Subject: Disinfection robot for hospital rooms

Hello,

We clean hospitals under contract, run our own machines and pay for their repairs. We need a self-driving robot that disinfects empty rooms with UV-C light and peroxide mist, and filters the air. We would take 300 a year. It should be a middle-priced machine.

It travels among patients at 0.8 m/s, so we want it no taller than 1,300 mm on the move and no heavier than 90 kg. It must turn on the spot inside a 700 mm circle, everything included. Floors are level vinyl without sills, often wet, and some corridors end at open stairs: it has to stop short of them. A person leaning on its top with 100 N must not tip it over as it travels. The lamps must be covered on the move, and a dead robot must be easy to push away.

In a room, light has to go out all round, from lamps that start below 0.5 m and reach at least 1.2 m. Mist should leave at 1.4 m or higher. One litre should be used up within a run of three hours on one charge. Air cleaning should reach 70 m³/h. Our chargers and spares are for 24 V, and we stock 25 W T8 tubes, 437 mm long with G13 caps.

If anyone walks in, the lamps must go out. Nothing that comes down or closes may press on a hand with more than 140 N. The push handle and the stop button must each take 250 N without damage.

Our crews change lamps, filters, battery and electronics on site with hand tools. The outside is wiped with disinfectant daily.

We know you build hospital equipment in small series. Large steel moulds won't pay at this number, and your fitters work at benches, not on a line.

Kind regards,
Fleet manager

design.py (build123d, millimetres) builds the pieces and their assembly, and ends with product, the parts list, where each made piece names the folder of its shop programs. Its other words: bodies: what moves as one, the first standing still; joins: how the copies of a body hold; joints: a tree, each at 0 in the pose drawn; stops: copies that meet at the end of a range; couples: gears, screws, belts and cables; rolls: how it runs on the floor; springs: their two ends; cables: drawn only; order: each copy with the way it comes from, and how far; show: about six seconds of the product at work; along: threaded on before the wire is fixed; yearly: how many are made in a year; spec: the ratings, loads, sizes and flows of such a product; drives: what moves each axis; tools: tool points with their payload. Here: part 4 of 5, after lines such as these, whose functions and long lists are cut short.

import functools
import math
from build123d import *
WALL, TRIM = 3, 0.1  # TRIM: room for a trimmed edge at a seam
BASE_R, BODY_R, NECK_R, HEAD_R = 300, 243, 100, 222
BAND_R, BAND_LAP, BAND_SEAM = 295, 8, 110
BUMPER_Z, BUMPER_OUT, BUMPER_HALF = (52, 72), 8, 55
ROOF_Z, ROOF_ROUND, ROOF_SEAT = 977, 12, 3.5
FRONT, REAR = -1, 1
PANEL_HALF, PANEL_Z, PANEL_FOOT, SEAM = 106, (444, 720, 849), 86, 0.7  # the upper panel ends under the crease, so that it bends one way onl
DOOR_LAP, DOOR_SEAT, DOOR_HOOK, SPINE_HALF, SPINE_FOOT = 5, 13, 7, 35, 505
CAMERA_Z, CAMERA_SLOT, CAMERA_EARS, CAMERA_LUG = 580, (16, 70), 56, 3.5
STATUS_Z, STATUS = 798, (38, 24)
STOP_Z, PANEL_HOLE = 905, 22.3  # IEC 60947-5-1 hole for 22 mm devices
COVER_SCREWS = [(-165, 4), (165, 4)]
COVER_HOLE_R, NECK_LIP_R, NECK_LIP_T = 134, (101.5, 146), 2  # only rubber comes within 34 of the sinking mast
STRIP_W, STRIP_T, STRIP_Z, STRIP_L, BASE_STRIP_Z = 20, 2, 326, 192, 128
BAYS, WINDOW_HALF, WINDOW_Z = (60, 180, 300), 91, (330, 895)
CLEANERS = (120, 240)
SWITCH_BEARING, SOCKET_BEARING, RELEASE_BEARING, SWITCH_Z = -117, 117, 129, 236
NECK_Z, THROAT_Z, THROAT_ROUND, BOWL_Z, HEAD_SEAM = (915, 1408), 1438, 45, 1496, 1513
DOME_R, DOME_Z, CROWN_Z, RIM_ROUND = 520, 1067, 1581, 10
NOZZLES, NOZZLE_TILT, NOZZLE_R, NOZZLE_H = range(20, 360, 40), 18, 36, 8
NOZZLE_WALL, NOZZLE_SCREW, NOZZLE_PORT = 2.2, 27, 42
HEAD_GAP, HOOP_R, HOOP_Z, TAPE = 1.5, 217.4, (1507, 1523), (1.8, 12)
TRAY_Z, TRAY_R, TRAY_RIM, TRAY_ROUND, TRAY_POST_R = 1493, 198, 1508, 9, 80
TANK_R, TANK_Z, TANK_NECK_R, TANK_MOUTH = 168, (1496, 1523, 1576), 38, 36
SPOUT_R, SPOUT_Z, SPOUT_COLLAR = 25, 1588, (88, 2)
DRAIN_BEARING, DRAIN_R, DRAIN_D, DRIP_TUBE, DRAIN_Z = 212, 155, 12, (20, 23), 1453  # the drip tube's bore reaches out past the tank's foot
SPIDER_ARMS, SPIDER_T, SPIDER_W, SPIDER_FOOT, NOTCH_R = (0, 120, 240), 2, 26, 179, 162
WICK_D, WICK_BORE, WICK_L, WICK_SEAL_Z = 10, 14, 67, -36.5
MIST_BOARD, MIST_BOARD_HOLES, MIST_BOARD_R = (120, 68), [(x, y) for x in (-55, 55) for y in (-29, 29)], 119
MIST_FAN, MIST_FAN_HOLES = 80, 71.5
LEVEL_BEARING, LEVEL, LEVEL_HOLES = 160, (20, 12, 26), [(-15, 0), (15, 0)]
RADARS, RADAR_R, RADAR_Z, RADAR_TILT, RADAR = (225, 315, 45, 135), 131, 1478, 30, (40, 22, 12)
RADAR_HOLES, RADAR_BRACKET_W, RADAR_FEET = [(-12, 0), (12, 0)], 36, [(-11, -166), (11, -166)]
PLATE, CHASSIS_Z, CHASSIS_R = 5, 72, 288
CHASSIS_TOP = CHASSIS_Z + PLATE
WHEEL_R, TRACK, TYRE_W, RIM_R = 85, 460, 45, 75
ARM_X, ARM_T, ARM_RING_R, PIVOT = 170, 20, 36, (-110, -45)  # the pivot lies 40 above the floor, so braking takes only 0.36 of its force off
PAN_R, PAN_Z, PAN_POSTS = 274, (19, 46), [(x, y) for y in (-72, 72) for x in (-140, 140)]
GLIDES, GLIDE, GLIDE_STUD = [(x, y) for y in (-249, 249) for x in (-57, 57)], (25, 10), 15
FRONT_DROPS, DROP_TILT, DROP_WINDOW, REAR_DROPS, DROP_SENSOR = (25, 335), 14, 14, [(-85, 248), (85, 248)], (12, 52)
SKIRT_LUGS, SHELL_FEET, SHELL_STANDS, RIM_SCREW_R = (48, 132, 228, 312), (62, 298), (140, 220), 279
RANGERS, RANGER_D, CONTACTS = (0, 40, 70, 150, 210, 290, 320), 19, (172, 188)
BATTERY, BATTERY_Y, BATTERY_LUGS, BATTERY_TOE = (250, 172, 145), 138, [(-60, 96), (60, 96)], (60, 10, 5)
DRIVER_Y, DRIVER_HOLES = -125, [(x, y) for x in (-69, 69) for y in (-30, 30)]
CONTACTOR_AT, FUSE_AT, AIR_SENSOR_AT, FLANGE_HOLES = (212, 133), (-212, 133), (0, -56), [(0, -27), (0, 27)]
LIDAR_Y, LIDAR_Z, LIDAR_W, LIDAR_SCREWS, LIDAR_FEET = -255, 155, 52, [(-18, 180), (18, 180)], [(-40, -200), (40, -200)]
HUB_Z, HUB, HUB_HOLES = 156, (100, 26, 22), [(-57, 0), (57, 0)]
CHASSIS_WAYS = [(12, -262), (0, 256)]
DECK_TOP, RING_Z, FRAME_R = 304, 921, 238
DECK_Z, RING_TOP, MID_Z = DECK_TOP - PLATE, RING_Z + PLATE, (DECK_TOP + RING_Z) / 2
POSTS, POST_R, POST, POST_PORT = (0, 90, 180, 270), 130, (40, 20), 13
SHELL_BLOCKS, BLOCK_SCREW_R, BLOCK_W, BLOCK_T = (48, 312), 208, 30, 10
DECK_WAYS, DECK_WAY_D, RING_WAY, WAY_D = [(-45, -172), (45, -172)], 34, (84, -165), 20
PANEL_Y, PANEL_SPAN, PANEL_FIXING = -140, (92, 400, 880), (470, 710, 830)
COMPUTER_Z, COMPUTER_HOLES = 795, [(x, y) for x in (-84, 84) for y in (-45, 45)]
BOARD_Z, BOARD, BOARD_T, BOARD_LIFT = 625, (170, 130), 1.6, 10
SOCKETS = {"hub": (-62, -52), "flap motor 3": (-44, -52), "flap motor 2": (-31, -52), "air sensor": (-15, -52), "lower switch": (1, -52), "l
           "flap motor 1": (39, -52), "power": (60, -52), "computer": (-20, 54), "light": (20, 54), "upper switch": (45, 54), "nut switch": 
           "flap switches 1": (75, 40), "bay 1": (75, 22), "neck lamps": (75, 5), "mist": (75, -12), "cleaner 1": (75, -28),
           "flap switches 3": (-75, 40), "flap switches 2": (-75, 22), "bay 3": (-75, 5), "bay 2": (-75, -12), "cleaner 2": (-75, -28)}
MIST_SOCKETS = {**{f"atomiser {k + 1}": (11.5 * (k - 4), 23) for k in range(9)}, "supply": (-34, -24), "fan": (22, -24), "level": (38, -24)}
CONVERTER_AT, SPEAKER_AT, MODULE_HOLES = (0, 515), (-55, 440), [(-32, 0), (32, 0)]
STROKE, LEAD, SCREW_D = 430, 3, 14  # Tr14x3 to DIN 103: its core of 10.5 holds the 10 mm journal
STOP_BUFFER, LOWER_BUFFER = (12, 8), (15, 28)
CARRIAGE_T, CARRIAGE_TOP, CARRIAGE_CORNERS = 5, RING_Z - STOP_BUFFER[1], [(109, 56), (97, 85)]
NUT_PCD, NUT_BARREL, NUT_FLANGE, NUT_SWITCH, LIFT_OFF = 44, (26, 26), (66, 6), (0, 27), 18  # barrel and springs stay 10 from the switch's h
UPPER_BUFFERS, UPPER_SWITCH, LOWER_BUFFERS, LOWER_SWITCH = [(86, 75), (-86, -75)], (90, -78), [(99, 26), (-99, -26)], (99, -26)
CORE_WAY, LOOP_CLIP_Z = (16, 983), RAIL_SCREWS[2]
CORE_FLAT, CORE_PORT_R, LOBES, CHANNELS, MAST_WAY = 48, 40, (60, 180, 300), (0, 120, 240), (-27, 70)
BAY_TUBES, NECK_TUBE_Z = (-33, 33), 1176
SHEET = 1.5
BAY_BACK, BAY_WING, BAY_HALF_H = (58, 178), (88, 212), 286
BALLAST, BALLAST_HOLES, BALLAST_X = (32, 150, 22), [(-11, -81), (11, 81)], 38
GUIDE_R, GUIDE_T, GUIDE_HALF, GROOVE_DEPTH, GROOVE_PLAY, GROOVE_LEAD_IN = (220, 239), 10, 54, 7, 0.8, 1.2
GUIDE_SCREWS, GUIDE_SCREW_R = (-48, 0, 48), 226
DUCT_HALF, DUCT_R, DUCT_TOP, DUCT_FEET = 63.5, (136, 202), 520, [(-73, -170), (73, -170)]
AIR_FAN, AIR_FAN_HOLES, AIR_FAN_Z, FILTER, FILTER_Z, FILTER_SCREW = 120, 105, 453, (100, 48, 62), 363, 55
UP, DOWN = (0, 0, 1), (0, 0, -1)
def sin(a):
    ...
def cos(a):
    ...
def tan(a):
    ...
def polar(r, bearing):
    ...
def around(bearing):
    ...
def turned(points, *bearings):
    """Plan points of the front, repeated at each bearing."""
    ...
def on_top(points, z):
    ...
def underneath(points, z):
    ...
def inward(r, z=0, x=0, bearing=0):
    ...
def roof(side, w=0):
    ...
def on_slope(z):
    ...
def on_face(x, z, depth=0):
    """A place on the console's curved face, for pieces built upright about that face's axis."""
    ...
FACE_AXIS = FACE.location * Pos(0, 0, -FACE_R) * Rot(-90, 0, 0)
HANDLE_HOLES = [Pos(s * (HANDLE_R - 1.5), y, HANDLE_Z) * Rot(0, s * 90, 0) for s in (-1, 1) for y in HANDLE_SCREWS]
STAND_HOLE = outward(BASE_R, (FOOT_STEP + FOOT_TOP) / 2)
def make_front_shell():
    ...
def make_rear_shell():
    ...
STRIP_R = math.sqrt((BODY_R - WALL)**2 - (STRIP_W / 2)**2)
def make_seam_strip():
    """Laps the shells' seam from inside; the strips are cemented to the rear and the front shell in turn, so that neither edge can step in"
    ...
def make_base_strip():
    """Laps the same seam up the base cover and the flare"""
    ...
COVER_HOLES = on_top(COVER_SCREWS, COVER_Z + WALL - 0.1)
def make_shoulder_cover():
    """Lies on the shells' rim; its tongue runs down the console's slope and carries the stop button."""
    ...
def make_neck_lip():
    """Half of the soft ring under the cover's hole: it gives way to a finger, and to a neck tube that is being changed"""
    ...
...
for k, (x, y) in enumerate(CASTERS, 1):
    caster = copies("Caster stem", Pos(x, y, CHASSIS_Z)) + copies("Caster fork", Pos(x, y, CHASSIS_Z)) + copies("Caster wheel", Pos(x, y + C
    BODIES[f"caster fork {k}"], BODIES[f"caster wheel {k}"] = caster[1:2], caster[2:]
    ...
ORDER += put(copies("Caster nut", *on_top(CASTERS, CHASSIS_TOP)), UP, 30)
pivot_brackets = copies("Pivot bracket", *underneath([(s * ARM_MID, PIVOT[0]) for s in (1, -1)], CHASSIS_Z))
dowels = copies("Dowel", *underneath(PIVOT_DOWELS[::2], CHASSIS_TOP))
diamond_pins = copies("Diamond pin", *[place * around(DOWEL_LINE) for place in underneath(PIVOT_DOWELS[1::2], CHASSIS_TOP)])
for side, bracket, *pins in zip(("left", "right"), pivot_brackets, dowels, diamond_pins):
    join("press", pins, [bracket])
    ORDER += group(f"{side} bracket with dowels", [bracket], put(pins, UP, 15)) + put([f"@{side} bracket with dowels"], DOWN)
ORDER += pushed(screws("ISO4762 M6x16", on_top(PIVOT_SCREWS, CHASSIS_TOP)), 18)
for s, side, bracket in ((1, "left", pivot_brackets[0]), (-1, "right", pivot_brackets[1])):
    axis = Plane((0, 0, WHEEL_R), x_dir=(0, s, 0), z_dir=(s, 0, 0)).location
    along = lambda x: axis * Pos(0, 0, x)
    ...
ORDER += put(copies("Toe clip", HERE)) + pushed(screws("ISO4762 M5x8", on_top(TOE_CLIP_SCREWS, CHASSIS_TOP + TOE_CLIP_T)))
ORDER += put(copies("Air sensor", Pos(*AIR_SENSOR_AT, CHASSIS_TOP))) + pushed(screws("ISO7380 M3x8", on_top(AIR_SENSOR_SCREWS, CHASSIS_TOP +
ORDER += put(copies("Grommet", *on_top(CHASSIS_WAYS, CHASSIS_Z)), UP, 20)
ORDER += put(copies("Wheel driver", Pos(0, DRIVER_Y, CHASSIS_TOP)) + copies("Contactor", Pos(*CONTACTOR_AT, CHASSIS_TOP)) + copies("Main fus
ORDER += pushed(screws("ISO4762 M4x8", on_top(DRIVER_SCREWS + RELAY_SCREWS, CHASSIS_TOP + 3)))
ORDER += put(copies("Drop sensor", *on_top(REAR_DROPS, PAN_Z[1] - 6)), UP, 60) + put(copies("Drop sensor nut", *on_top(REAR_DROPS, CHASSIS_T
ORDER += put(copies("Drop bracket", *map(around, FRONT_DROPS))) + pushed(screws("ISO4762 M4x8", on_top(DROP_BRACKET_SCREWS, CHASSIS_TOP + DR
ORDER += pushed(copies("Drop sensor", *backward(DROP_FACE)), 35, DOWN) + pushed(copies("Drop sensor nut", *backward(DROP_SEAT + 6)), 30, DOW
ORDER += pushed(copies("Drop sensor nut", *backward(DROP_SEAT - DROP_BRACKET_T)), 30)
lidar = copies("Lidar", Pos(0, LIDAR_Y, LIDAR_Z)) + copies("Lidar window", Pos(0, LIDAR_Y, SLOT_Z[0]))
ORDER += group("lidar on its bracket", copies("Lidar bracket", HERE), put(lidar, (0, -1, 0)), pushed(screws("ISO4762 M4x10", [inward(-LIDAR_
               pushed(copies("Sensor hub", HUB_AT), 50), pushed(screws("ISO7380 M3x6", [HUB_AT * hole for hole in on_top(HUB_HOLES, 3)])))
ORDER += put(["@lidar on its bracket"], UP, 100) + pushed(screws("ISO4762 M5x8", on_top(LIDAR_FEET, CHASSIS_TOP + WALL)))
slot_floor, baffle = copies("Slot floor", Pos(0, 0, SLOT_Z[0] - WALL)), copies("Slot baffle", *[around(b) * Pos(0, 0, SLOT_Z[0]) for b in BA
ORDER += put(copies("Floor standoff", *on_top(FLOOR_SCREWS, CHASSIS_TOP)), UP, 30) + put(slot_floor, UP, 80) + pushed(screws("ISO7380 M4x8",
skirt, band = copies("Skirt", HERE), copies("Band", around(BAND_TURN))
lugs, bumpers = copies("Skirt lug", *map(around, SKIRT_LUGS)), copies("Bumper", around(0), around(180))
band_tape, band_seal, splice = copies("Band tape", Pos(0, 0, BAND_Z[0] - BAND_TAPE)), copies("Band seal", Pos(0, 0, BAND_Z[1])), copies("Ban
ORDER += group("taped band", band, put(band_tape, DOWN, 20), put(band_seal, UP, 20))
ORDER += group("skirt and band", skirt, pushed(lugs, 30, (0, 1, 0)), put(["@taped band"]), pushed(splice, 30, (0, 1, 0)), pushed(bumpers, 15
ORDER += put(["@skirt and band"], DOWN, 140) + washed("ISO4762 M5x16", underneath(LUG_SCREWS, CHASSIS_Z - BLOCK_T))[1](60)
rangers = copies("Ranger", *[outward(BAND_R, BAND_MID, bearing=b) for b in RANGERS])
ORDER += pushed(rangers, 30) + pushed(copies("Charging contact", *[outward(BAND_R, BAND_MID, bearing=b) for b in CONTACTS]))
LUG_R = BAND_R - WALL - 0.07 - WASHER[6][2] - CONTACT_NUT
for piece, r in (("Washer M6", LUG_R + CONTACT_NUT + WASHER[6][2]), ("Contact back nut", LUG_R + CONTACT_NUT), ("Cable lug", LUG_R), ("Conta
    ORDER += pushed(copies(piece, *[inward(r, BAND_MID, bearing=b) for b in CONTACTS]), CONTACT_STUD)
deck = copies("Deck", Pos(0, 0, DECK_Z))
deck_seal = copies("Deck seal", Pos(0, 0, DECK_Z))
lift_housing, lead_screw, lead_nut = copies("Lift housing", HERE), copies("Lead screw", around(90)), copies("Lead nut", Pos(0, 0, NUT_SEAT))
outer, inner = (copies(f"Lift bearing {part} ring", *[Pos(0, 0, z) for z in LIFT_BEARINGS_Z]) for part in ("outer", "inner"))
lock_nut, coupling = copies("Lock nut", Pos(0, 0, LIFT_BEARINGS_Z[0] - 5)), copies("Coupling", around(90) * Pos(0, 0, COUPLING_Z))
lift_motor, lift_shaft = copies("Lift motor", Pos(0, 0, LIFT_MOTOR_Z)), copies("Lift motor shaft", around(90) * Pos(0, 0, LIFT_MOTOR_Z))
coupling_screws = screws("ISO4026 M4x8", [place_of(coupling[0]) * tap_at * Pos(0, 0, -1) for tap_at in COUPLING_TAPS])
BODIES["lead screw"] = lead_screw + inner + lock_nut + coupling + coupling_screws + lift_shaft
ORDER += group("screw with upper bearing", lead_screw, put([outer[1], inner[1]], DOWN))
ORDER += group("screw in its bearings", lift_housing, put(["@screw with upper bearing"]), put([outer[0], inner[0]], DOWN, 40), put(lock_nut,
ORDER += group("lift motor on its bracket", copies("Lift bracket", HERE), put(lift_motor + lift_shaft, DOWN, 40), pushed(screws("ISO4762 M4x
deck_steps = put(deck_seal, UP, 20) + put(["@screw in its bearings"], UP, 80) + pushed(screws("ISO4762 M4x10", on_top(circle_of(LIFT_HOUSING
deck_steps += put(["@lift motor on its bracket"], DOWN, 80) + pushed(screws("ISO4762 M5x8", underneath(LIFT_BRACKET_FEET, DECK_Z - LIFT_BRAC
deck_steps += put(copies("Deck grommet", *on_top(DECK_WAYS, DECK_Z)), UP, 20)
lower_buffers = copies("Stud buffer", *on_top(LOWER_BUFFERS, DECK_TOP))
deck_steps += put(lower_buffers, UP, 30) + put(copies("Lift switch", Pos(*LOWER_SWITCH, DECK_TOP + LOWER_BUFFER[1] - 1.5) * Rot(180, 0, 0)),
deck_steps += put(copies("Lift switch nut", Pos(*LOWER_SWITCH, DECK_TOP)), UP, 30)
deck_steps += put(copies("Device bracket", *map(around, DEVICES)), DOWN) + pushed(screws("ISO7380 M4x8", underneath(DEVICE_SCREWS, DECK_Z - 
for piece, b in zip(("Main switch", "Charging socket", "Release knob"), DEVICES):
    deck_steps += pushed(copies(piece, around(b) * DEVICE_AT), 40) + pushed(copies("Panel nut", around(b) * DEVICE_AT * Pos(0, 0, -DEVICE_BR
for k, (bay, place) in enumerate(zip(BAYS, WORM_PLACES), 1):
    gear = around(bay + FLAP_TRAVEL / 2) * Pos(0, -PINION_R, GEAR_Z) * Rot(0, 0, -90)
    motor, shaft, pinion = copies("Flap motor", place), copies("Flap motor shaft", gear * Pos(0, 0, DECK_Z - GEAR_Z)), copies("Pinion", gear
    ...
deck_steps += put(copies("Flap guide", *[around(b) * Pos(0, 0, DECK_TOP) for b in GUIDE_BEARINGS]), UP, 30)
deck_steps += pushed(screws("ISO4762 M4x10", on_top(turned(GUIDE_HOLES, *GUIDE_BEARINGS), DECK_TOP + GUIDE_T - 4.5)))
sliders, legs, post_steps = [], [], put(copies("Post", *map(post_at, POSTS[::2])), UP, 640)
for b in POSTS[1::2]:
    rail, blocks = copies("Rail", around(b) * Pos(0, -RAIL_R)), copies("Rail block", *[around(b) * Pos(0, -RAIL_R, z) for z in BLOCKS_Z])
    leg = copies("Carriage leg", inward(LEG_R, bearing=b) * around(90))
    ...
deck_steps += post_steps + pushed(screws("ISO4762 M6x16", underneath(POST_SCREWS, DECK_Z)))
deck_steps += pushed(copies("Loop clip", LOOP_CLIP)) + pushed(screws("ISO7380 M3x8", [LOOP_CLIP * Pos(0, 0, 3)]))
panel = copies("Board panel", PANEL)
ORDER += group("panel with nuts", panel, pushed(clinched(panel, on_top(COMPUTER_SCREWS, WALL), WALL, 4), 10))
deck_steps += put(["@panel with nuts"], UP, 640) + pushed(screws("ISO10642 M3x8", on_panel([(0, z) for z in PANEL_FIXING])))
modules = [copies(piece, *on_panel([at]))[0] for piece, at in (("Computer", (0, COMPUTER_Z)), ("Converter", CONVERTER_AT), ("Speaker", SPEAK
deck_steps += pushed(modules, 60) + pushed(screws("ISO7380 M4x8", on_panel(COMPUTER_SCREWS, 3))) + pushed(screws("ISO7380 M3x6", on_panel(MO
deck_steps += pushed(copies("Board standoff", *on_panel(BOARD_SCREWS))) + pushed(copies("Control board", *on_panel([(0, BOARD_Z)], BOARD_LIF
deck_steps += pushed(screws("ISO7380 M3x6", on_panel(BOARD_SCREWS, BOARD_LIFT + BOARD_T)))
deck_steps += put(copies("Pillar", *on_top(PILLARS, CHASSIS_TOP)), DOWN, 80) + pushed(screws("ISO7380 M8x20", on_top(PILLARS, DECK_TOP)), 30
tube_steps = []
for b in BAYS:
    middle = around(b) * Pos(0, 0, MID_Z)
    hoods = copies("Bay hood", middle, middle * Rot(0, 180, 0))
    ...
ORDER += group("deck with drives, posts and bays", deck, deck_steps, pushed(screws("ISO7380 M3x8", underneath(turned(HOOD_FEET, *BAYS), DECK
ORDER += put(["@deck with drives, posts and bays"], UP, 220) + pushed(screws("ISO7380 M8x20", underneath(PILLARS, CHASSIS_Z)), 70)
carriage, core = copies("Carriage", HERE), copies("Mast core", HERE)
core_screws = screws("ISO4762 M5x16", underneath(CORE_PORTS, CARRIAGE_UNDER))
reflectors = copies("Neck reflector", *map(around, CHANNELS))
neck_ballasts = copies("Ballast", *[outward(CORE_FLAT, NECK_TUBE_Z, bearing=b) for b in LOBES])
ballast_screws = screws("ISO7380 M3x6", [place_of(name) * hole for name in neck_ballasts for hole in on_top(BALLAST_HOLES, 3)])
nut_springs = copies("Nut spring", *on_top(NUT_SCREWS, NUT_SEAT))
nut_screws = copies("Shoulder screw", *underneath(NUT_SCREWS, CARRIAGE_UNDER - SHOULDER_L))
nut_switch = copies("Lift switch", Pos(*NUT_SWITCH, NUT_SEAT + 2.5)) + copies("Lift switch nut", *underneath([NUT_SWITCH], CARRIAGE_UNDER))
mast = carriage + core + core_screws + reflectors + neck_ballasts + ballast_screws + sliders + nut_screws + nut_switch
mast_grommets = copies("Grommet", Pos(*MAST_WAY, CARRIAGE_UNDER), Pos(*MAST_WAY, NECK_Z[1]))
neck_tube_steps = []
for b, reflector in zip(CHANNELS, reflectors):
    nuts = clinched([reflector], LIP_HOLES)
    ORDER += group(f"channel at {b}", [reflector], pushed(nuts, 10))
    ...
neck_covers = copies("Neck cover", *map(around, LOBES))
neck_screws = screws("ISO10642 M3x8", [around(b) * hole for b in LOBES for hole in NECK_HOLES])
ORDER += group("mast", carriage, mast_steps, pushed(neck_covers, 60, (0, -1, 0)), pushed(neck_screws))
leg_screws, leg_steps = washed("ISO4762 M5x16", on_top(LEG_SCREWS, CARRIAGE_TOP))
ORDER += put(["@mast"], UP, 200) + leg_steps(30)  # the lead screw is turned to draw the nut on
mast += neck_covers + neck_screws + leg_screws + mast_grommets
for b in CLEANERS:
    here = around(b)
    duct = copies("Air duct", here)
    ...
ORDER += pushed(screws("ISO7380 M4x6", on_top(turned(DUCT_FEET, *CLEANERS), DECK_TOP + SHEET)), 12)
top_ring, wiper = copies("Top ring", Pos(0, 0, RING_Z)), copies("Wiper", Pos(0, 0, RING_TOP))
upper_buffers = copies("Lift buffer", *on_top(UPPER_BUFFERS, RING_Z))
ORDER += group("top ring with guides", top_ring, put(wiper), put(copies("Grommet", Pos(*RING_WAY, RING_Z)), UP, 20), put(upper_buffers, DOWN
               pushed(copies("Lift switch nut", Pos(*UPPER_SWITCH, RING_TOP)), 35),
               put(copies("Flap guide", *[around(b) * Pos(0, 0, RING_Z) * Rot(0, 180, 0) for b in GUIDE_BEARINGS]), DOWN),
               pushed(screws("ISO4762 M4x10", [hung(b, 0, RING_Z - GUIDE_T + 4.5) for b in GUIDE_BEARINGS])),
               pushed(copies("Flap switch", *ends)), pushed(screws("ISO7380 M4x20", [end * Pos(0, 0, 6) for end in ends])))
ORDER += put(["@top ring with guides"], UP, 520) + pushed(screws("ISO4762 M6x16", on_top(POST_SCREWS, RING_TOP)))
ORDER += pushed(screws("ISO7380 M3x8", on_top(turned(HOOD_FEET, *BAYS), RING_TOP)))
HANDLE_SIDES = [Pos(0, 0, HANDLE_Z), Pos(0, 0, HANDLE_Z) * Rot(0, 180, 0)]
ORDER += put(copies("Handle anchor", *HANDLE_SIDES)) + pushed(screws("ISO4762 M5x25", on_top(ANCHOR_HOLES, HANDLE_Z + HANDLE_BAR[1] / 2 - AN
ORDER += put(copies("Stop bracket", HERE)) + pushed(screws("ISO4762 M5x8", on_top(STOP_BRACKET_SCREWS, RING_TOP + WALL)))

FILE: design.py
ORDER += put(copies("Cover standoff", *on_top(COVER_SCREWS, RING_TOP)))

# Shells, with what is bonded into them
shells = {FRONT: copies("Front shell", HERE), REAR: copies("Rear shell", HERE)}
door_frame, frames = copies("Door frame", FACE_AXIS), copies("Hatch frame", *map(around, CLEANERS))
join("glue", door_frame, shells[FRONT]), join("glue", frames, shells[REAR])
seam_strips = lambda *rows: copies("Seam strip", *[inward(STRIP_R, STRIP_Z + (k + 0.5) * (STRIP_L + 2), bearing=b) for b in (90, 270) for k in rows])
strips = {FRONT: seam_strips(1), REAR: seam_strips(0, 2)}
base_strips = copies("Base strip", around(0), around(180))
join("glue", strips[FRONT], shells[FRONT]), join("glue", strips[REAR] + base_strips, shells[REAR])  # solvent cement
fittings = {
    FRONT: pushed(strips[FRONT]) + put(door_frame, (0, 1, 0), 300),
    REAR: pushed(strips[REAR]) + pushed(base_strips, 25, (-1, 0, 0)) + pushed(frames, 100, (0, 1, 0)) + pushed(copies("Filter hatch", *map(around, CLEANERS)), 30, (0, -1, 0))
    + pushed(screws("ISO10642 M3x6", [around(b) * p for b in CLEANERS for p in HATCH_HOLES]))}
blocks = copies("Shell foot", *map(around, SHELL_FEET)) + copies("Shell block", *map(around, SHELL_BLOCKS))
join("glue", blocks, shells[FRONT])  # solvent cement, in a fixture
ORDER += group("front shell, fitted", shells[FRONT], pushed(blocks, 60, (0, 1, 0)), fittings[FRONT]) + [{"put": ["@front shell, fitted"], "path": [[0, 0, 50], [0, -320, 0]]}]
ORDER += washed("ISO4762 M5x16", on_top(BLOCK_SCREWS, RING_TOP + BLOCK_T))[1](20)
PAN_POST = CHASSIS_Z - PAN_Z[0] - WALL
ORDER += put(copies("Pan standoff", *underneath(PAN_POSTS, CHASSIS_Z)) + copies("Glide post", *underneath(GLIDES, CHASSIS_Z)), DOWN, 60) + put(copies("Belly pan", HERE), DOWN)
ORDER += pushed(screws("ISO7380 M4x8", underneath(PAN_POSTS, PAN_Z[0])) + copies("Glide", *underneath(GLIDES, PAN_Z[0])))
stop = on_slope(STOP_Z)
cover, cover_wall = copies("Shoulder cover", HERE), copies("Cover wall", around(COVER_WALL_TURN))
lips = copies("Neck lip", *[roof(side, ROOF_SEAT).location * Pos(0, 0, -NECK_LIP_T) * around(90 + 90 * side) for side in (FRONT, REAR)])
join("glue", cover_wall + lips, cover)
ORDER += group("shoulder cover with stop button", cover, put(lips, DOWN), put(cover_wall, DOWN), put(copies("Stop button body", stop) + copies("Stop button", stop * Pos(0, 0, 4)), way(stop), 30),
               pushed(copies("Panel nut", stop * Pos(0, 0, -WALL) * Rot(180, 0, 0))))
ORDER += put(["@shoulder cover with stop button"], UP, 560) + pushed(screws("ISO10642 M3x8", COVER_HOLES))

# The console's door hooks in at its top and swings shut: four screws open the front for service. Camera and light are unplugged, on 150 mm of slack.
camera_plate, central_panel, upper_panel, bezel = (copies(piece, FACE_AXIS) for piece in ("Camera plate", "Central panel", "Upper panel", "Camera bezel"))
CAMERA_AT, STATUS_AT = FACE_AXIS * on_face(0, CAMERA_Z, 2 * WALL + 0.12), FACE_AXIS * on_face(0, STATUS_Z)
status = copies("Status light", STATUS_AT)
join("glue", central_panel + upper_panel, camera_plate), join("glue", bezel + status, central_panel + upper_panel)
ORDER += group("console door", camera_plate, pushed(central_panel + upper_panel, 30, (0, -1, 0)), pushed(bezel, 30, (0, -1, 0)), pushed(status, 30),
               pushed(copies("Depth camera", CAMERA_AT), 30, DOWN), pushed(screws("ISO7380 M3x6", [CAMERA_AT * hole for hole in underneath(CAMERA_HOLES, -CAMERA_LUG)]), 30))
ORDER += [{"put": ["@console door"], "turn": {"at": point(FACE_AXIS * on_face(0, PANEL_Z[2], WALL)), "axis": [1, 0, 0], "angle": -4}, "path": [way(FACE_AXIS, (0, 0, -DOOR_HOOK - 2)), [0, -60, 0]]}]
ORDER += pushed(screws("ISO10642 M3x6", [FACE_AXIS * hole for hole in DOOR_HOLES]))

# Battery and rear shell go in last: six screws open the back for service, and no lead ties the shell
ORDER += [{"put": copies("Battery", Pos(0, BATTERY_Y, CHASSIS_TOP)), "path": [[0, 12, 0], [0, 0, 50], [0, 280, 0]]}]
ORDER += [{"put": screws("ISO4762 M5x10", on_top(BATTERY_SCREWS, CHASSIS_TOP + BATTERY_TOE[2])), "path": [[0, 0, 60], [0, 100, 0]]}]
ORDER += group("rear shell, fitted", shells[REAR], fittings[REAR]) + put(["@rear shell, fitted"], way(roof(REAR).location, (0, 1, 0)), 320)
ORDER += pushed(screws("ISO10642 M4x10", [around(b) * STAND_HOLE for b in SHELL_STANDS]))
ORDER += pushed(copies("Handle sleeve", *[side * seat for side in HANDLE_SIDES for seat in SLEEVE_SEATS]), 40) + pushed(copies("Handle block", *HANDLE_SIDES), 40, (1, 0, 0))
ORDER += put(copies("Handle bow", HERE), UP, 80) + pushed(screws("ISO10642 M6x60", HANDLE_HOLES), 70) + tube_steps

# Head
HEAD_FLOOR, TRAY_POST = NECK_Z[1] + PLATE, TRAY_Z - NECK_Z[1] - PLATE
head_plate, plate_screws = copies("Head plate", Pos(0, 0, NECK_Z[1])), screws("ISO10642 M5x16", on_top(CORE_PORTS, HEAD_FLOOR))
bowl, hoop, mist_fan = copies("Head bowl", HERE), copies("Seam hoop", HERE), copies("Mist fan", Pos(0, 0, HEAD_FLOOR))
fan_screws, fan_steps = washed("ISO4762 M4x30", on_top(MIST_FAN_SCREWS, HEAD_FLOOR + 25))
tray_posts, tray, tray_screws = copies("Tray standoff", *on_top(TRAY_POSTS, HEAD_FLOOR)), copies("Tank tray", HERE), screws("ISO7380 M4x8", on_top(TRAY_POSTS, TANK_Z[0]))
board_posts = copies("Board standoff", *underneath(MIST_BOARD_POSTS, TRAY_Z))
MIST_BOARD_AT = Pos(0, MIST_BOARD_R, TRAY_Z - BOARD_LIFT) * Rot(180, 0, 0)
mist_board, board_screws = copies("Mist board", MIST_BOARD_AT), screws("ISO7380 M3x6", underneath(MIST_BOARD_POSTS, TRAY_Z - BOARD_LIFT - BOARD_T))
tank, spider, spider_screws = copies("Tank", HERE), copies("Tank spider", HERE), screws("ISO7380 M4x8", on_top(SPIDER_FEET, TANK_Z[0] + SPIDER_T))
LEVEL_AT = around(LEVEL_BEARING) * Pos(0, -LEVEL_R, TANK_Z[0])
level, level_screws = copies("Level sensor", LEVEL_AT), screws("ISO7380 M3x6", on_top(LEVEL_SCREWS, TANK_Z[0] + 3))
wicks, discs = copies("Wick", *[pad * Pos(0, 0, DISC_Z) for pad in PADS]), copies("Atomiser", *[pad * Pos(0, 0, DISC_Z) for pad in PADS])
seals, tray_nuts = copies("Wick seal", *[pad * Pos(0, 0, WICK_SEAL_Z) for pad in PADS]), clinched(tray, on_top(SPIDER_FEET, TANK_Z[0]), WALL, 4)
cap, nozzles = copies("Head cap", HERE), copies("Nozzle", *PADS)
nozzle_screws = screws("TAPPING 2.9x9.5", [pad * p for pad in PADS for p in underneath(PAD_SCREWS, -WALL - sag(NOZZLE_SCREW + 2.75, DOME_R - WALL))])
cap_screws, bung = screws("ISO7380 M4x8", on_top(LID_SCREWS, CROWN_Z)), copies("Bung", Pos(0, 0, SPOUT_Z))
tape, collar, vents = copies("Seam tape", Pos(0, 0, HOOP_Z[0])), copies("Spout collar", Pos(0, 0, CROWN_Z)), copies("Vent plug", *VENT_HOLES)
drain, drip_tube = copies("Drain coupling", Pos(*DRAIN, DRAIN_Z)), copies("Drip tube", Pos(*DRAIN, TRAY_Z))
lid, magnets = copies("Lid", Pos(0, 0, CROWN_Z)), copies("Lid magnet", *on_top(LID_SCREWS, CROWN_Z + MAGNET_Z))
join("press", discs, nozzles), join("press", seals + bung, tank), join("press", wicks, seals), join("glue", head_plate + tape, bowl), join("glue", magnets, lid)
join("glue", hoop, tape), join("glue", collar, cap), join("press", vents, cap), join("glue", drip_tube, tray)
join("weld", drain, tank)  # spin-welded
join("magnet", magnets, cap_screws)  # these three screws are of magnetic stainless steel
ORDER += group("taped hoop", hoop, put(tape, DOWN, 20))
ORDER += group("bowl on its plate", bowl, put(head_plate, DOWN, 20), put(["@taped hoop"], UP, 30), put(mast_grommets[1:], UP, 110))
ORDER += put(["@bowl on its plate"]) + pushed(plate_screws, 110) + put(mist_fan, UP, 110) + fan_steps(110) + put(tray_posts, UP, 110)
# The presence sensors overlap all round. The lamps are lit only with the mast up, and from there nothing shades the floor beyond 0.7 m from the axis.
radar_brackets, radars = copies("Radar bracket", *map(around, RADARS)), copies("Presence sensor", *[around(b) * RADAR_AT for b in RADARS])
radar_screws = screws("ISO7380 M3x8", [place_of(radar) * hole for radar in radars for hole in underneath(RADAR_HOLES, -WALL)])
radar_feet = screws("ISO7380 M3x6", underneath(RADAR_SCREWS, TRAY_Z - WALL))
for k, b in enumerate(RADARS):
    ORDER += group(f"presence sensor at {b}", [radar_brackets[k]], pushed([radars[k]], 30), pushed(radar_screws[2 * k:2 * k + 2]))
ORDER += group("tray with the mist board", tray, pushed(tray_nuts, 10), put(board_posts, DOWN, 20), put(mist_board, DOWN, 20), pushed(board_screws), put(level), pushed(level_screws),
               put(drip_tube, DOWN, 20), put([f"@presence sensor at {b}" for b in RADARS], DOWN, 30), pushed(radar_feet))
ORDER += put(["@tray with the mist board"]) + pushed(tray_screws) + group("tank with wicks", tank, put(drain, DOWN, 20), pushed(seals, 20), pushed(wicks, 75))
spider_nuts = clinched(spider, on_top(LID_SCREWS, TANK_Z[2] + SPIDER_T), SPIDER_T, 4)
ORDER += group("spider with nuts", spider, pushed(spider_nuts, 10)) + put(["@tank with wicks"], UP, 80) + put(["@spider with nuts"], UP, 100) + pushed(spider_screws, 40)
for k, (nozzle, disc) in enumerate(zip(nozzles, discs), 1):
    ORDER += group(f"atomiser {k}", [nozzle], pushed([disc], 15, DOWN))
ORDER += group("cap with atomisers", cap, *[put([f"@atomiser {k}"], way(pad), 20) for k, pad in enumerate(PADS, 1)], pushed(nozzle_screws, 15), pushed(vents, 15))
ORDER += put(["@cap with atomisers"], UP, 90) + pushed(cap_screws) + put(collar, UP, 30) + put(bung, UP, 30)
ORDER += group("lid with magnets", lid, put(magnets, DOWN, 15)) + put(["@lid with magnets"], UP, 30) + neck_tube_steps
BODIES["mast"] = (mast + head_plate + plate_screws + bowl + hoop + mist_fan + fan_screws + tray_posts + tray + tray_nuts + tray_screws + board_posts + mist_board + board_screws + tank + spider
                  + spider_nuts + spider_screws + level + level_screws + seals + wicks + discs + cap + nozzles + nozzle_screws + cap_screws + bung + lid + magnets + tape + collar + vents + drain + drip_tube
                  + radar_brackets + radars + radar_screws + radar_feet)
BODIES["lead nut"] = lead_nut
JOINTS.append({"name": "lift", "type": "slide", "on": "frame", "moves": "lead nut", "at": [0, 0, NUT_SEAT], "axis": list(UP), "range": [-STROKE, 0]})
# The screw can only push. The nut's springs bear all but 40 N of the mast's 106 (50 with a full tank), so a hand under the sinking head lifts it off the nut with that force.
# The nut switch sees only the nut's flange: within 2.5 mm it opens and blocks the bridge's way down; the nut has 18 mm to stop in, and the head can be lifted as far by hand.
JOINTS.append({"name": "lift-off", "type": "slide", "on": "lead nut", "moves": "mast", "at": [0, 0, CARRIAGE_TOP], "axis": list(UP), "range": [0, LIFT_OFF], "after": {"lift": -STROKE / 2}})
STOPS += [{"joint": "lift-off", "at": at, "between": [other[0], lead_nut[0]]} for at, other in ((0, carriage), (LIFT_OFF, nut_screws))]
SPRINGS += [{"copy": spring, "from": ["lead nut", [x, y, NUT_SEAT]], "to": ["mast", [x, y, CARRIAGE_UNDER]]} for spring, (x, y) in zip(nut_springs, NUT_SCREWS)]
hinge("lead screw", "frame", "lead screw", (0, 0, DECK_TOP), UP)
COUPLES.append({"follows": "lead screw", "drive": "lift", "ratio": -360 / LEAD, "between": lead_screw + lead_nut, "unit": True})
DRIVES.append({"joint": "lift", "by": lift_motor + lift_shaft, "rated": 200, "peak": 350, "speed": 25, "brake": True})
STOPS += [{"joint": "lift", "at": at, "between": [moving[0], buffers[0]]} for at, moving, buffers in ((-STROKE, legs, lower_buffers), (0, carriage, upper_buffers))]


# ---------------------------------------------------------------- Cables

CABLES = []
BEND, BOWDEN_BEND = 3.2, 12.5  # bend radius of a lead and of a steel sheath, in their diameters
BOWDEN_LANE, BOWDEN_TURNS = 160, {"left": (-70, 190), "right": (-80, 170)}  # where the brakes' Bowden cables turn in, ahead of the wheel motors
LOOM_R, SIDE_LANE = 147.5, 126


def run(d, corners, body="frame", bend=BEND):
    """The points of a cable that goes straight from corner to corner, and round each at its bend radius."""
    corners = [Vector(c) for c in corners]
    ways = [(b - a).normalized() for a, b in zip(corners, corners[1:])]
    points = [(corners[0], ways[0])]
    for corner, a, b in zip(corners[1:], ways, ways[1:]):
        if (angle := a.get_angle(b)) > 0.5:
            lead_in = bend * d * tan(angle / 2)
            points += [(corner - a * lead_in, a), (corner + b * lead_in, b)]
    return [[body, [round(v, 2) for v in p], [round(v, 4) for v in w]] for p, w in points + [(corners[-1], ways[-1])]]


def cable(d, *corners, body="frame", then=(), colour="black"):
    CABLES.append({"d": d, "finish": f"{colour} rubber", "through": run(d, corners, body) + list(then)})


def at(r, bearing, z):
    return (*polar(r, bearing), z)


def local(bearing, x, r, z):
    return (*turned([(x, -r)], bearing)[0], z)


def round_by(r, first, last, z):
    steps = math.ceil(abs(last - first) / 18)
    return [at(r, first + (last - first) * k / steps, z) for k in range(steps + 1)]

def plug(socket, out, dz=0):
    """From a socket of the control board forward to y = -out."""
    x, y = SOCKETS[socket]
    return [(x, PANEL_Y - WALL - BOARD_LIFT - BOARD_T - 7, BOARD_Z + y + dz), (x, -out, BOARD_Z + y + dz)]


def through_deck(start, side, slot, z):
    """Down from start through the left (1) or right (-1) grommet to z; slot is the bearing of its place there."""
    x, y = DECK_WAYS[side > 0]
    dx, dy = (0, 0) if slot is None else polar(9.5, slot)
    return [(*start[:2], 400), (x + dx, y + dy, DECK_TOP + 32), (x + dx, y + dy, z)]


def to_base(socket, out, side, slot, z):
    start = plug(socket, out)
    return start + through_deck(start[-1], side, slot, z)


def to_side(socket, out, dz=0):
    """From a socket at the board's side to the lane past the panel's edge."""
    start = plug(socket, out, dz)
    return start + [(math.copysign(SIDE_LANE, start[-1][0]), *start[-1][1:])]


def by_ring(socket, out, bearing, dz=0):
    """On from the side lane, between the posts and the bays, to a bearing."""
    start = to_side(socket, out, dz)
    side, z = math.copysign(1, bearing), start[-1][2]
    return start + [(side * 98, -130, z), *round_by(LOOM_R, side * 48, bearing, z)]


# Rails
#   24 V battery rail: pack 60 Ah, woken by the main switch. Its fused charge port keeps contacts and socket dead until a charger is on them.
#   24 V power rail, 30 A fuse, 2 x 4 mm2: behind the contactor, whose coil (5 A fuse) runs through both break contacts of the stop button, and that of the release knob.
#     It feeds the wheel driver (2 x 10 A peak) and the control board (18 A peak, 20 A fuse), so the button cuts all drives, lamps, mist and plasma.
#     Each 24 V lead that leaves the control board has a plug-in fuse there, or a bridge that limits its current.
#   24 V lamp rail, 11 A: behind relay K1 on the control board. Its coil hangs on the warning light's fuse, runs through the contacts of all four presence sensors,
#     and is held on only while the computer pulses RTS. So a person, a cut lead, a hung computer or the controller's own switches each put the lamps out.
#   12 V, 5 A: converter on the battery rail (5 A fuse), for the computer and, through it, lidar, camera and speaker; they stay on at a stop.
#   5 V, 1 A, on each board.
# Loads and inputs
#   Wheel motors, brakes, encoders: wheel driver, three leads a side; CAN from the computer. The brakes close without power; the release knob holds them open for pushing.
#   Lift motor (2.5 A) and its encoder: bridge U3, socket "lift motor". Flap motors (0.6 A): bridges U4 to U6, sockets "flap motor".
#   Lift and flap end switches, nut switch (three wires, 24 V): sockets "lower switch", "upper switch", "flap switches", "nut switch".
#   Ballasts (1.2 A each): switches Q1 to Q4, sockets "bay" and "neck lamps". Plasma cells with their fans: Q5, sockets "cleaner".
#   Warning light: Q6, and Q7 whenever the lamp rail is live. Presence sensors: in a chain in the head, by the mast loop from socket "presence". Computer: RS-232, socket "computer".
#   Rangers, bumpers, drop sensors: sensor hub, whose stop output goes straight to the wheel driver. Hub, air sensor and mist board share the RS-485 line of the control board.
#   Atomisers (90 V peak to peak, 2 W each), mist fan, level sensor: mist board, by the mast cable from socket "mist".

# Each cable holds all its cores, the return too. Cables are tied to the frame every 100 mm, and sleeved where they pass a sheet without a grommet.

# Supply and stop circuit
FUSE_TOP, CONTACTOR_TOP, DRIVER_TOP = (CHASSIS_TOP + h for h in (28, 58, 34))
(FX, FY), (KX, KY), BATTERY_X = FUSE_AT, CONTACTOR_AT, BATTERY[0] / 2
cable(8, (-BATTERY_X, FY, 170), (FX + 6, FY + 12, 170), (FX + 6, FY + 12, FUSE_TOP), colour="red")
cable(8, (FX + 6, FY - 12, FUSE_TOP), (FX + 6, FY - 12, 200), (-140, 30, 200), (140, 30, 200), (KX - 10, KY - 10, 200), (KX - 10, KY - 10, CONTACTOR_TOP), colour="red")
cable(8, (KX - 19, KY - 10, 118), (145, 110, 118), (145, 60, 175), (130, -50, 175), (48, DRIVER_Y + 10, 175), (48, DRIVER_Y + 10, DRIVER_TOP), colour="red")
cable(8, *to_base("power", 190, 1, None, 255), (75, -60, 255), (KX - 4, 0, 240), (KX + 8, 80, 175), (KX + 8, KY - 10, 175), (KX + 8, KY - 10, CONTACTOR_TOP), colour="red")
CONVERTER_FOOT = (-12, PANEL_Y - 15, CONVERTER_AT[1] - 28)
cable(5, CONVERTER_FOOT, *through_deck(CONVERTER_FOOT, -1, None, 255), (-75, -60, 255), (FX + 4, 0, 240), (FX - 6, 80, 175), (FX - 6, FY, 175), (FX - 6, FY, FUSE_TOP), colour="red")
STOP_BODY = on_slope(STOP_Z) * Pos(11, 0, -12)
cable(4, point(STOP_BODY), (90, *point(STOP_BODY)[1:]), (92, -215, 860), (92, -215, 700), *through_deck((70, -205), 1, 60, 265), (150, -110, 265), (225, 0, 250), (232, 80, 175), (KX + 18, KY - 6, 170), (KX + 10, KY + 10, 170), (KX + 10, KY + 10, CONTACTOR_TOP), colour="yellow")
for side, bearing, d in ((-1, SWITCH_BEARING, 4), (1, SOCKET_BEARING, 6)):
    back = around(bearing) * DEVICE_AT
    cable(d, point(back, z=-26), point(back, z=-46), (side * 170, 100, 165), (side * BATTERY_X, 100, 165))
for bearing, colour in zip(CONTACTS, ("red", "black")):
    x, y = polar(LUG_R - 3, bearing)
    cable(4, (x, y, BAND_MID + 18), (x, y, 170), (x, BATTERY_Y + BATTERY[1] / 2, 200), colour=colour)
KNOB_BACK = around(RELEASE_BEARING) * DEVICE_AT * Pos(0, 0, -26)
cable(3, point(KNOB_BACK, y=-6), point(KNOB_BACK, y=-6, z=-16), (KX - 10, KY + 12, 180), (KX - 10, KY + 12, CONTACTOR_TOP), colour="yellow")

# Wheel drives: each lead hangs in a bow over its swing arm
for s, side in ((1, "left"), (-1, "right")):
    for d, x, r, x_driver in ((7, ARM_X - 72, 45, 30), (3, ARM_X - 101, 28, 18), (4, ARM_X - 121, 22, 6)):
        top = WHEEL_R + r + 8 * d
        cable(d, (s * x_driver, DRIVER_Y + 36, DRIVER_TOP), (s * x_driver, DRIVER_Y + 36, top), (s * (x + x_driver) / 2, -45, top),
              then=run(d, [(s * (3 * x + x_driver) / 4, -22, top), (s * x, 0, top), (s * x, 0, WHEEL_R + r)], f"{side} arm")[1:])
    # The Bowden cable from the release knob passes beside the battery and meets its brake from the front; its bow is left untied, and follows the arm
    x, y, z = s * (ARM_X - 101), BOWDEN_TURNS[side][0], WHEEL_R + BRAKE_LEVER[1] - 5
    to_brake = [(x, y, z), (x, -BRAKE_LEVER[0] - 3, z)]
    sheath = run(4, [point(KNOB_BACK, 4 * s, 3), point(KNOB_BACK, 4 * s, 3, -50), (BOWDEN_LANE, *BOWDEN_TURNS[side]), *to_brake], bend=BOWDEN_BEND)
    CABLES.append({"d": 4, "finish": "black rubber", "through": sheath[:-2] + run(4, to_brake, f"{side} arm")[1:]})

# Computer
COMPUTER_FOOT, COMPUTER_Y = COMPUTER_Z - 60, PANEL_Y - WALL
cable(4, (12, COMPUTER_Y - 14, CONVERTER_AT[1] + 28), (12, COMPUTER_Y - 14, CONVERTER_AT[1] + 40), (8, -206, CONVERTER_AT[1] + 48), (8, -206, 700), (8, COMPUTER_Y - 36, 720), (8, COMPUTER_Y - 36, COMPUTER_FOOT), colour="red")
cable(4, *plug("computer", 178), (SOCKETS["computer"][0], -178, COMPUTER_FOOT), colour="grey")
cable(3, (SPEAKER_AT[0] - 3, COMPUTER_Y - 12, SPEAKER_AT[1] + 28), (SPEAKER_AT[0] - 3, COMPUTER_Y - 12, 490), (-54, -206, 520), (-54, -206, 700), (-54, COMPUTER_Y - 36, 720), (-54, COMPUTER_Y - 36, COMPUTER_FOOT))
LIDAR_BACK = LIDAR_Y + LIDAR_W / 2
for d, x, slot, end in ((4, -38, 0, [(-30, DRIVER_Y - 25, 200), (-30, DRIVER_Y - 25, DRIVER_TOP)]),
                        (5, 30, 300, [(20, -192, 200), (4, -196, LIDAR_WAY + 3), (4, LIDAR_Y, LIDAR_WAY + 3), (4, LIDAR_Y, LIDAR_Z)])):
    cable(d, (x, COMPUTER_Y - 36, COMPUTER_FOOT), (x, COMPUTER_Y - 36, 720), (x, -206, 700), *through_deck((x, -206), x // abs(x), slot, 250), *end, colour="blue")
CAMERA_TOP = CAMERA_AT * Pos(0, CAMERA_EARS - 6, -15)
cable(4, point(CAMERA_TOP), point(CAMERA_TOP, y=50), (45, -250, 680), (45, -248, 590), (80, -242, 590), (80, -242, 720), (100, -225, 760), (100, COMPUTER_Y - 30, 770), (76, COMPUTER_Y - 30, 770), colour="blue")
cable(3, point(STATUS_AT, z=-14), point(STATUS_AT, z=-28), (25, -250, 780), (25, -250, 705), (50, -246, 705), (50, -246, STATUS_Z), (72, -236, STATUS_Z), (80, -200, 715), (SOCKETS["light"][0] + 20, -196, 700),
      *reversed(plug("light", 196)))

# Control board to the base and the deck
cable(3, *to_base("air sensor", 180, -1, 120, 235), (-4, -72, 205), (-4, -72, CHASSIS_TOP + 22), colour="grey")
cable(6, *to_base("lift motor", 184, 1, 240, 240), (10, -60, 190), (0, -50, 170), (0, -20, 170))
cable(3, *to_base("lower switch", 180, 1, 180, 262), (80, -70, 262), (*LOWER_SWITCH, 262), (*LOWER_SWITCH, DECK_TOP + LOWER_BUFFER[1] - 36.5), colour="grey")
MOTOR_ENDS = [place * Pos(73, -3, -12.7) for place in WORM_PLACES]
cable(4, *to_base("flap motor 1", 180, 1, 120, 280), point(MOTOR_ENDS[0], x=40), point(MOTOR_ENDS[0]))
cable(4, *to_base("flap motor 2", 180, -1, 180, 276), (-60, -60, 276), (-80, 60, 276), (40, 160, 286), point(MOTOR_ENDS[1], x=40), point(MOTOR_ENDS[1]))
cable(4, *to_base("flap motor 3", 180, -1, 240, 262), (-140, -150, 258), (-205, -90, 258), point(MOTOR_ENDS[2], x=40), point(MOTOR_ENDS[2]))
HUB_Y = LIDAR_BACK + WALL
cable(5, *to_base("hub", 182, -1, 300, HUB_Z), (-40, HUB_Y + HUB[2], HUB_Z), colour="grey")

# Rangers, bumpers and drop sensors to their hub
HUB_FOOT = HUB_Z - HUB[1] / 2
from_hub = lambda x, z: [(x, HUB_Y + 12, HUB_FOOT), (x, HUB_Y + 12, z)]
to_ranger = lambda bearing, z: [at(BAND_R - 42, bearing, z), at(BAND_R - 42, bearing, BAND_MID), at(BAND_R - 20, bearing, BAND_MID)]
to_rear = lambda s, z, high, last: [(s * 90, HUB_Y + 12, z), at(236, s * 45, high), at(240, s * 60, high), *round_by(268, s * 78, s * last, high)]
cable(3, *from_hub(-6, LIDAR_WAY - 2), (-4, 42 - BAND_R, LIDAR_WAY - 2), *to_ranger(0, LIDAR_WAY - 2)[1:], colour="grey")
for s in (1, -1):
    cable(3, *from_hub(s * 44, 132), *to_rear(s, 132, 186, 135), *to_ranger(s * 150, 160), colour="grey")
    cable(3, *from_hub(s * 32, 116), (s * 90, HUB_Y + 16, 116), at(222, s * 34, 150), at(230, s * 48, 165), *to_ranger(s * 70, 150), colour="grey")
    cable(3, *from_hub(s * 26, 112), (s * 72, HUB_Y + 20, 112), at(220, s * 34, 112), *to_ranger(s * 40, 126), colour="grey")
    drop_back = around(s * FRONT_DROPS[0]) * DROP_AIM * Pos(0, 0, DROP_FACE - DROP_SENSOR[1])
    cable(3, *from_hub(s * 20, 120), (s * 60, HUB_Y + 40, 126), point(drop_back, z=-22), point(drop_back), colour="grey")
    cable(3, *from_hub(s * 38, 128), *to_rear(s, 128, 192, 150), (*REAR_DROPS[s > 0], 150), (*REAR_DROPS[s > 0], PAN_Z[1] - 6 + DROP_SENSOR[1]), colour="grey")
cable(3, (40, HUB_Y + HUB[2], HUB_Z), (40, DRIVER_Y - 30, HUB_Z), (40, DRIVER_Y - 30, DRIVER_TOP), colour="yellow")
BUMPER_MID = sum(BUMPER_Z) / 2
cable(3, *from_hub(-12, LIDAR_WAY - 8), (6, -236, LIDAR_WAY - 8), (*CHASSIS_WAYS[0], LIDAR_WAY - 8), (*CHASSIS_WAYS[0], BUMPER_MID), (0, 15 - BASE_R, BUMPER_MID), (0, -skirt_r(BUMPER_MID), BUMPER_MID), colour="grey")
cable(3, *from_hub(-48, 124), *to_rear(-1, 124, 178, 165), (*CHASSIS_WAYS[1], 170), (*CHASSIS_WAYS[1], BUMPER_MID), (0, skirt_r(BUMPER_MID), BUMPER_MID), colour="grey")

# Lamp bays, air cleaners and end switches
BALLAST_R, BALLAST_SIDE, BALLAST_END = BAY_BACK[1] - SHEET - BALLAST[2] / 2, BALLAST_X + BALLAST[0] / 2, BALLAST[1] / 2
for socket, bearing in (("bay 1", BAYS[0]), ("bay 3", BAYS[2])):
    start = to_side(socket, 180)
    side = math.copysign(1, start[0][0])
    cable(5, *start, local(bearing, -side * BALLAST_SIDE, BALLAST_R, start[0][2]), colour="orange")
start = by_ring("bay 2", 180, -135)
cable(5, *start, local(BAYS[1], 80, BALLAST_R, start[0][2]), local(BAYS[1], BALLAST_SIDE, BALLAST_R, start[0][2]), colour="orange")
for b in BAYS:
    cable(4, *[local(b, s * (BALLAST_X - BALLAST[0] / 2), BALLAST_R, MID_Z) for s in (-1, 1)], colour="orange")
    for x in BAY_TUBES:
        for s in (-1, 1):
            cable(3, local(b, x, BALLAST_R, MID_Z + s * BALLAST_END), local(b, x, BALLAST_R, MID_Z + s * LAMP_WAY), local(b, x, BAY_BACK[1], MID_Z + s * LAMP_WAY), colour="white")
for k, b in enumerate((CLEANERS[0], CLEANERS[1] - 360), 1):
    start = by_ring(f"cleaner {k}", 180, b * 0.9, 2)
    cable(4, *start, at(DUCT_R[0] + 30, b, start[0][2]), at(DUCT_R[0] + 30, b, DUCT_TOP))
    start, lead = by_ring(f"cleaner {k}", 180, b * 0.9, -2), around(b) * FAN_LEAD
    cable(3, *start, at(DUCT_R[0] + 20, b + 4, DUCT_TOP + 40), point(lead, x=-60, z=12), point(lead, z=12), point(lead, z=AIR_FAN / 2 - DUCT_HALF))
SWITCH_LEVEL = RING_Z - GUIDE_T - 3
to_switch = lambda b, z: [at(195, b, z), at(195, b, SWITCH_LEVEL), at(GUIDE_SCREW_R - 4.5, b, SWITCH_LEVEL)]
for k, bearing, dz in ((1, 36, 2), (1, 132, -2), (2, -204, 2), (2, -108, -2), (3, -84, 2)):
    socket = f"flap switches {k}"
    start = plug(socket, 178, dz) if abs(bearing) < 40 else by_ring(socket, 178, bearing - math.copysign(6, bearing), dz)
    cable(3, *start, *to_switch(bearing, start[0][2]), colour="grey")
cable(3, *plug("flap switches 3", 200, -2), (-70, -200, 865), (25, -200, 880), at(205, 12, SWITCH_LEVEL), at(GUIDE_SCREW_R - 4.5, 12, SWITCH_LEVEL), colour="grey")
to_ring = lambda socket, x, y: [*plug(socket, 178), (1.025 * x, -178, 715), (1.025 * x, -158, 745), (1.025 * x, -158, 870), (x, y, 895), (x, y, 942)]
cable(3, *to_ring("upper switch", *RING_WAY), (UPPER_SWITCH[0], -105, 959), (*UPPER_SWITCH, 960), (*UPPER_SWITCH, CARRIAGE_TOP + 36.5), colour="grey")

# To the mast: two cables hang in a loop from the clip on the rear post, and the leads of nut switch and presence sensors are tied to them.
LOOP_Z, LOOP_Y = LOOP_CLIP_Z - 165, POST_R - POST[1] / 2 - LOOP_D / 2 - 1.5
MIST_PLUG_Z = TRAY_Z - BOARD_LIFT - BOARD_T - 6
mist_plug = lambda socket, z: [(MIST_SOCKETS[socket][0], MIST_BOARD_R - MIST_SOCKETS[socket][1], h) for h in (MIST_PLUG_Z, z)]
NECK_BALLAST_R = CORE_FLAT + BALLAST[2] / 2
for socket, dx, top in (("neck lamps", -LOOP_D / 2, [(MAST_WAY[0] - 3, MAST_WAY[1], 950), (-26, 66, 1020), (-6, NECK_BALLAST_R + 2, 1060), (-6, NECK_BALLAST_R + 2, NECK_TUBE_Z - BALLAST_END)]),
                        ("mist", LOOP_D / 2, [(MAST_WAY[0] + 3, MAST_WAY[1], 1432), (-62, 80, 1452), (-60, 125, 1470), mist_plug("supply", 0)[0]])):
    start, x = by_ring(socket, 184, 135), CLIP_REACH + dx
    rise = [(MAST_WAY[0] + dx, MAST_WAY[1], CARRIAGE_UNDER - 20), *top]
    cable(LOOP_D, *start, (75, LOOP_Y, start[0][2]), (60, LOOP_Y, start[0][2] + 8), (x, LOOP_Y, start[0][2] + 8), (x, LOOP_Y, LOOP_Z), (*rise[0][:2], LOOP_Z), (*rise[0][:2], LOOP_Z + 25),
          then=run(LOOP_D, rise, "mast"), colour="orange" if dx < 0 else "black")
x, y, z = MAST_WAY[0], MAST_WAY[1] - 4.5, BOARD_Z + SOCKETS["nut switch"][1]
cable(3, *by_ring("nut switch", 184, 135), (75, LOOP_Y - 4.5, z), (CLIP_REACH + 11, LOOP_Y - 4.5, z), (CLIP_REACH + 11, LOOP_Y - 4.5, LOOP_Z + 6), (x, y, LOOP_Z + 6), (x, y, LOOP_Z + 25), colour="grey",
      then=run(3, [(x, y, CARRIAGE_UNDER - 20), (x, y, 940), (-CORE_WAY[0], 60, CORE_WAY[1] - 4), (-CORE_WAY[0], 28, CORE_WAY[1] - 4), (*NUT_SWITCH, 950), (*NUT_SWITCH, NUT_SEAT + 37.5)], "mast"))
from_radar = lambda b, s: [point(around(b) * RADAR_AT, s * (RADAR[0] / 2 + out), 0, RADAR[2] / 2) for out in (0, 12)]
y, z = MAST_WAY[1] + 4.5, BOARD_Z + SOCKETS["presence"][1]
cable(3, *by_ring("presence", 184, -135), (-75, LOOP_Y - 4.5, z), (CLIP_REACH - 11, LOOP_Y - 4.5, z), (CLIP_REACH - 11, LOOP_Y - 4.5, LOOP_Z + 12), (x, y, LOOP_Z + 12), (x, y, LOOP_Z + 30), colour="yellow",
      then=run(3, [(x, y, CARRIAGE_UNDER - 20), (x, y, 1422), (x - 4, y + 12, 1440), (-48, 108, 1472), *reversed(from_radar(RADARS[0], -1))], "mast"))

# On the mast and in the head
for s in (-1, 1):
    ends = [[local(180 + turn, side * x, r, z) for x, r, z in ((12, NECK_BALLAST_R - 2, NECK_TUBE_Z - BALLAST_END), (CORE_WAY[0], NECK_BALLAST_R + 2, CORE_WAY[1]), (CORE_WAY[0], 30, CORE_WAY[1]))]
            for turn, side in ((0, s), (120 * s, -s))]
    cable(3, *ends[0], *reversed(ends[1]), body="mast", colour="orange")
    for b in CHANNELS:
        z, wing = NECK_TUBE_Z + s * (LAMP_WAY - 2), lambda along: local(b, WING_WAY[0] + along * sin(WING), -WING_WAY[1] - along * cos(WING), z)
        cable(3, local(b + 60, -4, NECK_BALLAST_R + 6, NECK_TUBE_Z + s * BALLAST_END), (*wing(14)[:2], z - s * 60), wing(14), wing((HOLDER_HALF - WING_WAY[0]) / sin(WING)), body="mast", colour="white")
for b, onward in zip(RADARS, RADARS[1:]):
    cable(3, *from_radar(b, 1), *round_by(RADAR_R, b + 24, b + 66, TRAY_Z - 5), *reversed(from_radar(onward, -1)), body="mast", colour="yellow")
over_rim = lambda b: [at(192, b, 1490), at(TRAY_R + 5, b, 1497), at(TRAY_R + 5, b, TRAY_RIM + 8)]
for k, (bearing, pad) in enumerate(zip(NOZZLES, PADS)):  # each has an in-line plug and 100 mm of slack over the tray, to lift the cap
    socket, level = f"atomiser {len(PADS) - k}", 1452 + 2.5 * abs(k - 4)
    past = {140: 150, 180: 188, 220: 246, 300: 292}.get(bearing, bearing + 4)  # the bearing at which it passes board and presence sensors
    under_tray = [at(100, past, level), at(170, past, 1483)]
    cable(2, *mist_plug(socket, level), *under_tray, *over_rim(bearing), at(180, bearing, 1530), point(pad, 0, -9, -13), point(pad, 0, -9, DISC_Z), body="mast", colour="white")
cable(3, *mist_plug("fan", 1466), (18, 100, 1452), (18, 70, 1446), (18, 55, HEAD_FLOOR + 18), (18, MIST_FAN / 2, HEAD_FLOOR + 18), body="mast")
cable(2, *mist_plug("level", 1466), at(157, 156, 1474), at(176, 154, 1486), *over_rim(149), local(LEVEL_BEARING, -25, LEVEL_R, TANK_Z[0] + 20),
      local(LEVEL_BEARING, -LEVEL[0] / 2, LEVEL_R, TANK_Z[0] + 20), body="mast", colour="grey")

def placed(shape, piece):
    return [place * shape for place in PLACES[piece]]


if __name__ == "__main__":
    assembly = Compound(children=[
        *placed(make_front_shell(), "Front shell"),  # Front shell
        *placed(make_rear_shell(), "Rear shell"),  # Rear shell
        *placed(make_shoulder_cover(), "Shoulder cover"),  # Shoulder cover
        *placed(make_central_panel(), "Central panel"),  # Central panel
        *placed(make_camera_plate(), "Camera plate"),  # Camera plate
        *placed(make_filter_hatch(), "Filter hatch"),  # Filter hatch
        *placed(make_hatch_frame(), "Hatch frame"),  # Hatch frame
        *placed(make_skirt(), "Skirt"),  # Skirt
        *placed(make_band(), "Band"),  # Band
        *placed(make_belly_pan(), "Belly pan"),  # Belly pan
        *placed(make_skirt_lug(), "Skirt lug"),  # Skirt lug
        *placed(make_shell_foot(), "Shell foot"),  # Shell foot
        *placed(make_shell_stand(), "Shell stand"),  # Shell stand
        *placed(make_shell_block(), "Shell block"),  # Shell block
        *placed(make_handle_bow(), "Handle bow"),  # Handle bow
        *placed(make_handle_block(), "Handle block"),  # Handle block
        *placed(make_handle_anchor(), "Handle anchor"),  # Handle anchor
        *placed(make_neck_cover(), "Neck cover"),  # Neck cover
        *placed(make_head_bowl(), "Head bowl"),  # Head bowl
        *placed(make_seam_hoop(), "Seam hoop"),  # Seam hoop
        *placed(make_head_cap(), "Head cap"),  # Head cap
        *placed(make_nozzle(), "Nozzle"),  # Nozzle
        *placed(make_lid(), "Lid"),  # Lid
        *placed(make_chassis(), "Chassis"),  # Chassis
        *placed(make_toe_clip(), "Toe clip"),  # Toe clip
        *placed(make_pillar(), "Pillar"),  # Pillar
        *placed(make_swing_arm(), "Swing arm"),  # Swing arm
        *placed(make_pivot_bracket(), "Pivot bracket"),  # Pivot bracket
        *placed(make_pivot_pin(), "Pivot pin"),  # Pivot pin
        *placed(make_spring_bolt(), "Spring bolt"),  # Spring bolt
        *placed(make_spring(), "Suspension spring"),  # Suspension spring
        *placed(make_wheel_housing(), "Wheel housing"),  # Wheel housing
        *placed(make_axle(), "Axle"),  # Axle
        *placed(make_wheel_hub(), "Wheel hub"),  # Wheel hub
        *placed(make_lidar_bracket(), "Lidar bracket"),  # Lidar bracket
        *placed(make_slot_floor(), "Slot floor"),  # Slot floor
        *placed(make_slot_baffle(), "Slot baffle"),  # Slot baffle
        *placed(make_charging_contact(), "Charging contact"),  # Charging contact
        *placed(make_deck(), "Deck"),  # Deck
        *placed(make_top_ring(), "Top ring"),  # Top ring
        *placed(make_stop_bracket(), "Stop bracket"),  # Stop bracket
        *placed(make_post(), "Post"),  # Post
        *placed(make_lift_housing(), "Lift housing"),  # Lift housing
        *placed(make_lift_bracket(), "Lift bracket"),  # Lift bracket
        *placed(make_carriage(), "Carriage"),  # Carriage
        *placed(make_mast_core(), "Mast core"),  # Mast core
        *placed(make_board_panel(), "Board panel"),  # Board panel
        *placed(make_control_board(), "Control board"),  # Control board
        *placed(make_mist_board(), "Mist board"),  # Mist board
        *placed(make_bay_reflector(), "Bay reflector"),  # Bay reflector
        *placed(make_bay_hood(), "Bay hood"),  # Bay hood
        *placed(make_neck_reflector(), "Neck reflector"),  # Neck reflector
        *placed(make_flap(), "Flap"),  # Flap
        *placed(make_flap_guide(), "Flap guide"),  # Flap guide
        *placed(make_sector(), "Sector"),  # Sector
        *placed(make_pinion(), "Pinion"),  # Pinion
        *placed(make_air_duct(), "Air duct"),  # Air duct
        *placed(make_head_plate(), "Head plate"),  # Head plate
        *placed(make_tank_tray(), "Tank tray"),  # Tank tray
        *placed(make_tank(), "Tank"),  # Tank
        *placed(make_tank_spider(), "Tank spider"),  # Tank spider
        *placed(make_wiper(), "Wiper"),  # Wiper
        *placed(make_seam_strip(), "Seam strip"),  # Seam strip
        *placed(make_base_strip(), "Base strip"),  # Base strip
        *placed(make_neck_lip(), "Neck lip"),  # Neck lip
        *placed(make_cover_wall(), "Cover wall"),  # Cover wall
        *placed(make_drop_bracket(), "Drop bracket"),  # Drop bracket
        *placed(make_rail_post(), "Rail post"),  # Rail post
        *placed(make_carriage_leg(), "Carriage leg"),  # Carriage leg
        *placed(make_nut_spring(), "Nut spring"),  # Nut spring
        *placed(make_spout_collar(), "Spout collar"),  # Spout collar
        *placed(make_camera_bezel(), "Camera bezel"),  # Camera bezel
        *placed(make_upper_panel(), "Upper panel"),  # Upper panel
        *placed(make_door_frame(), "Door frame"),  # Door frame
        *placed(make_band_splice(), "Band splice"),  # Band splice
        *placed(make_spring_foot(), "Spring foot"),  # Spring foot
        *placed(make_device_bracket(), "Device bracket"),  # Device bracket
        *placed(make_radar_bracket(), "Radar bracket"),  # Radar bracket
        *placed(make_caster_stem(), "Caster stem"),  # Caster stem
        *placed(make_caster_fork(), "Caster fork"),  # Caster fork
        *placed(make_caster_wheel(), "Caster wheel"),  # Caster wheel
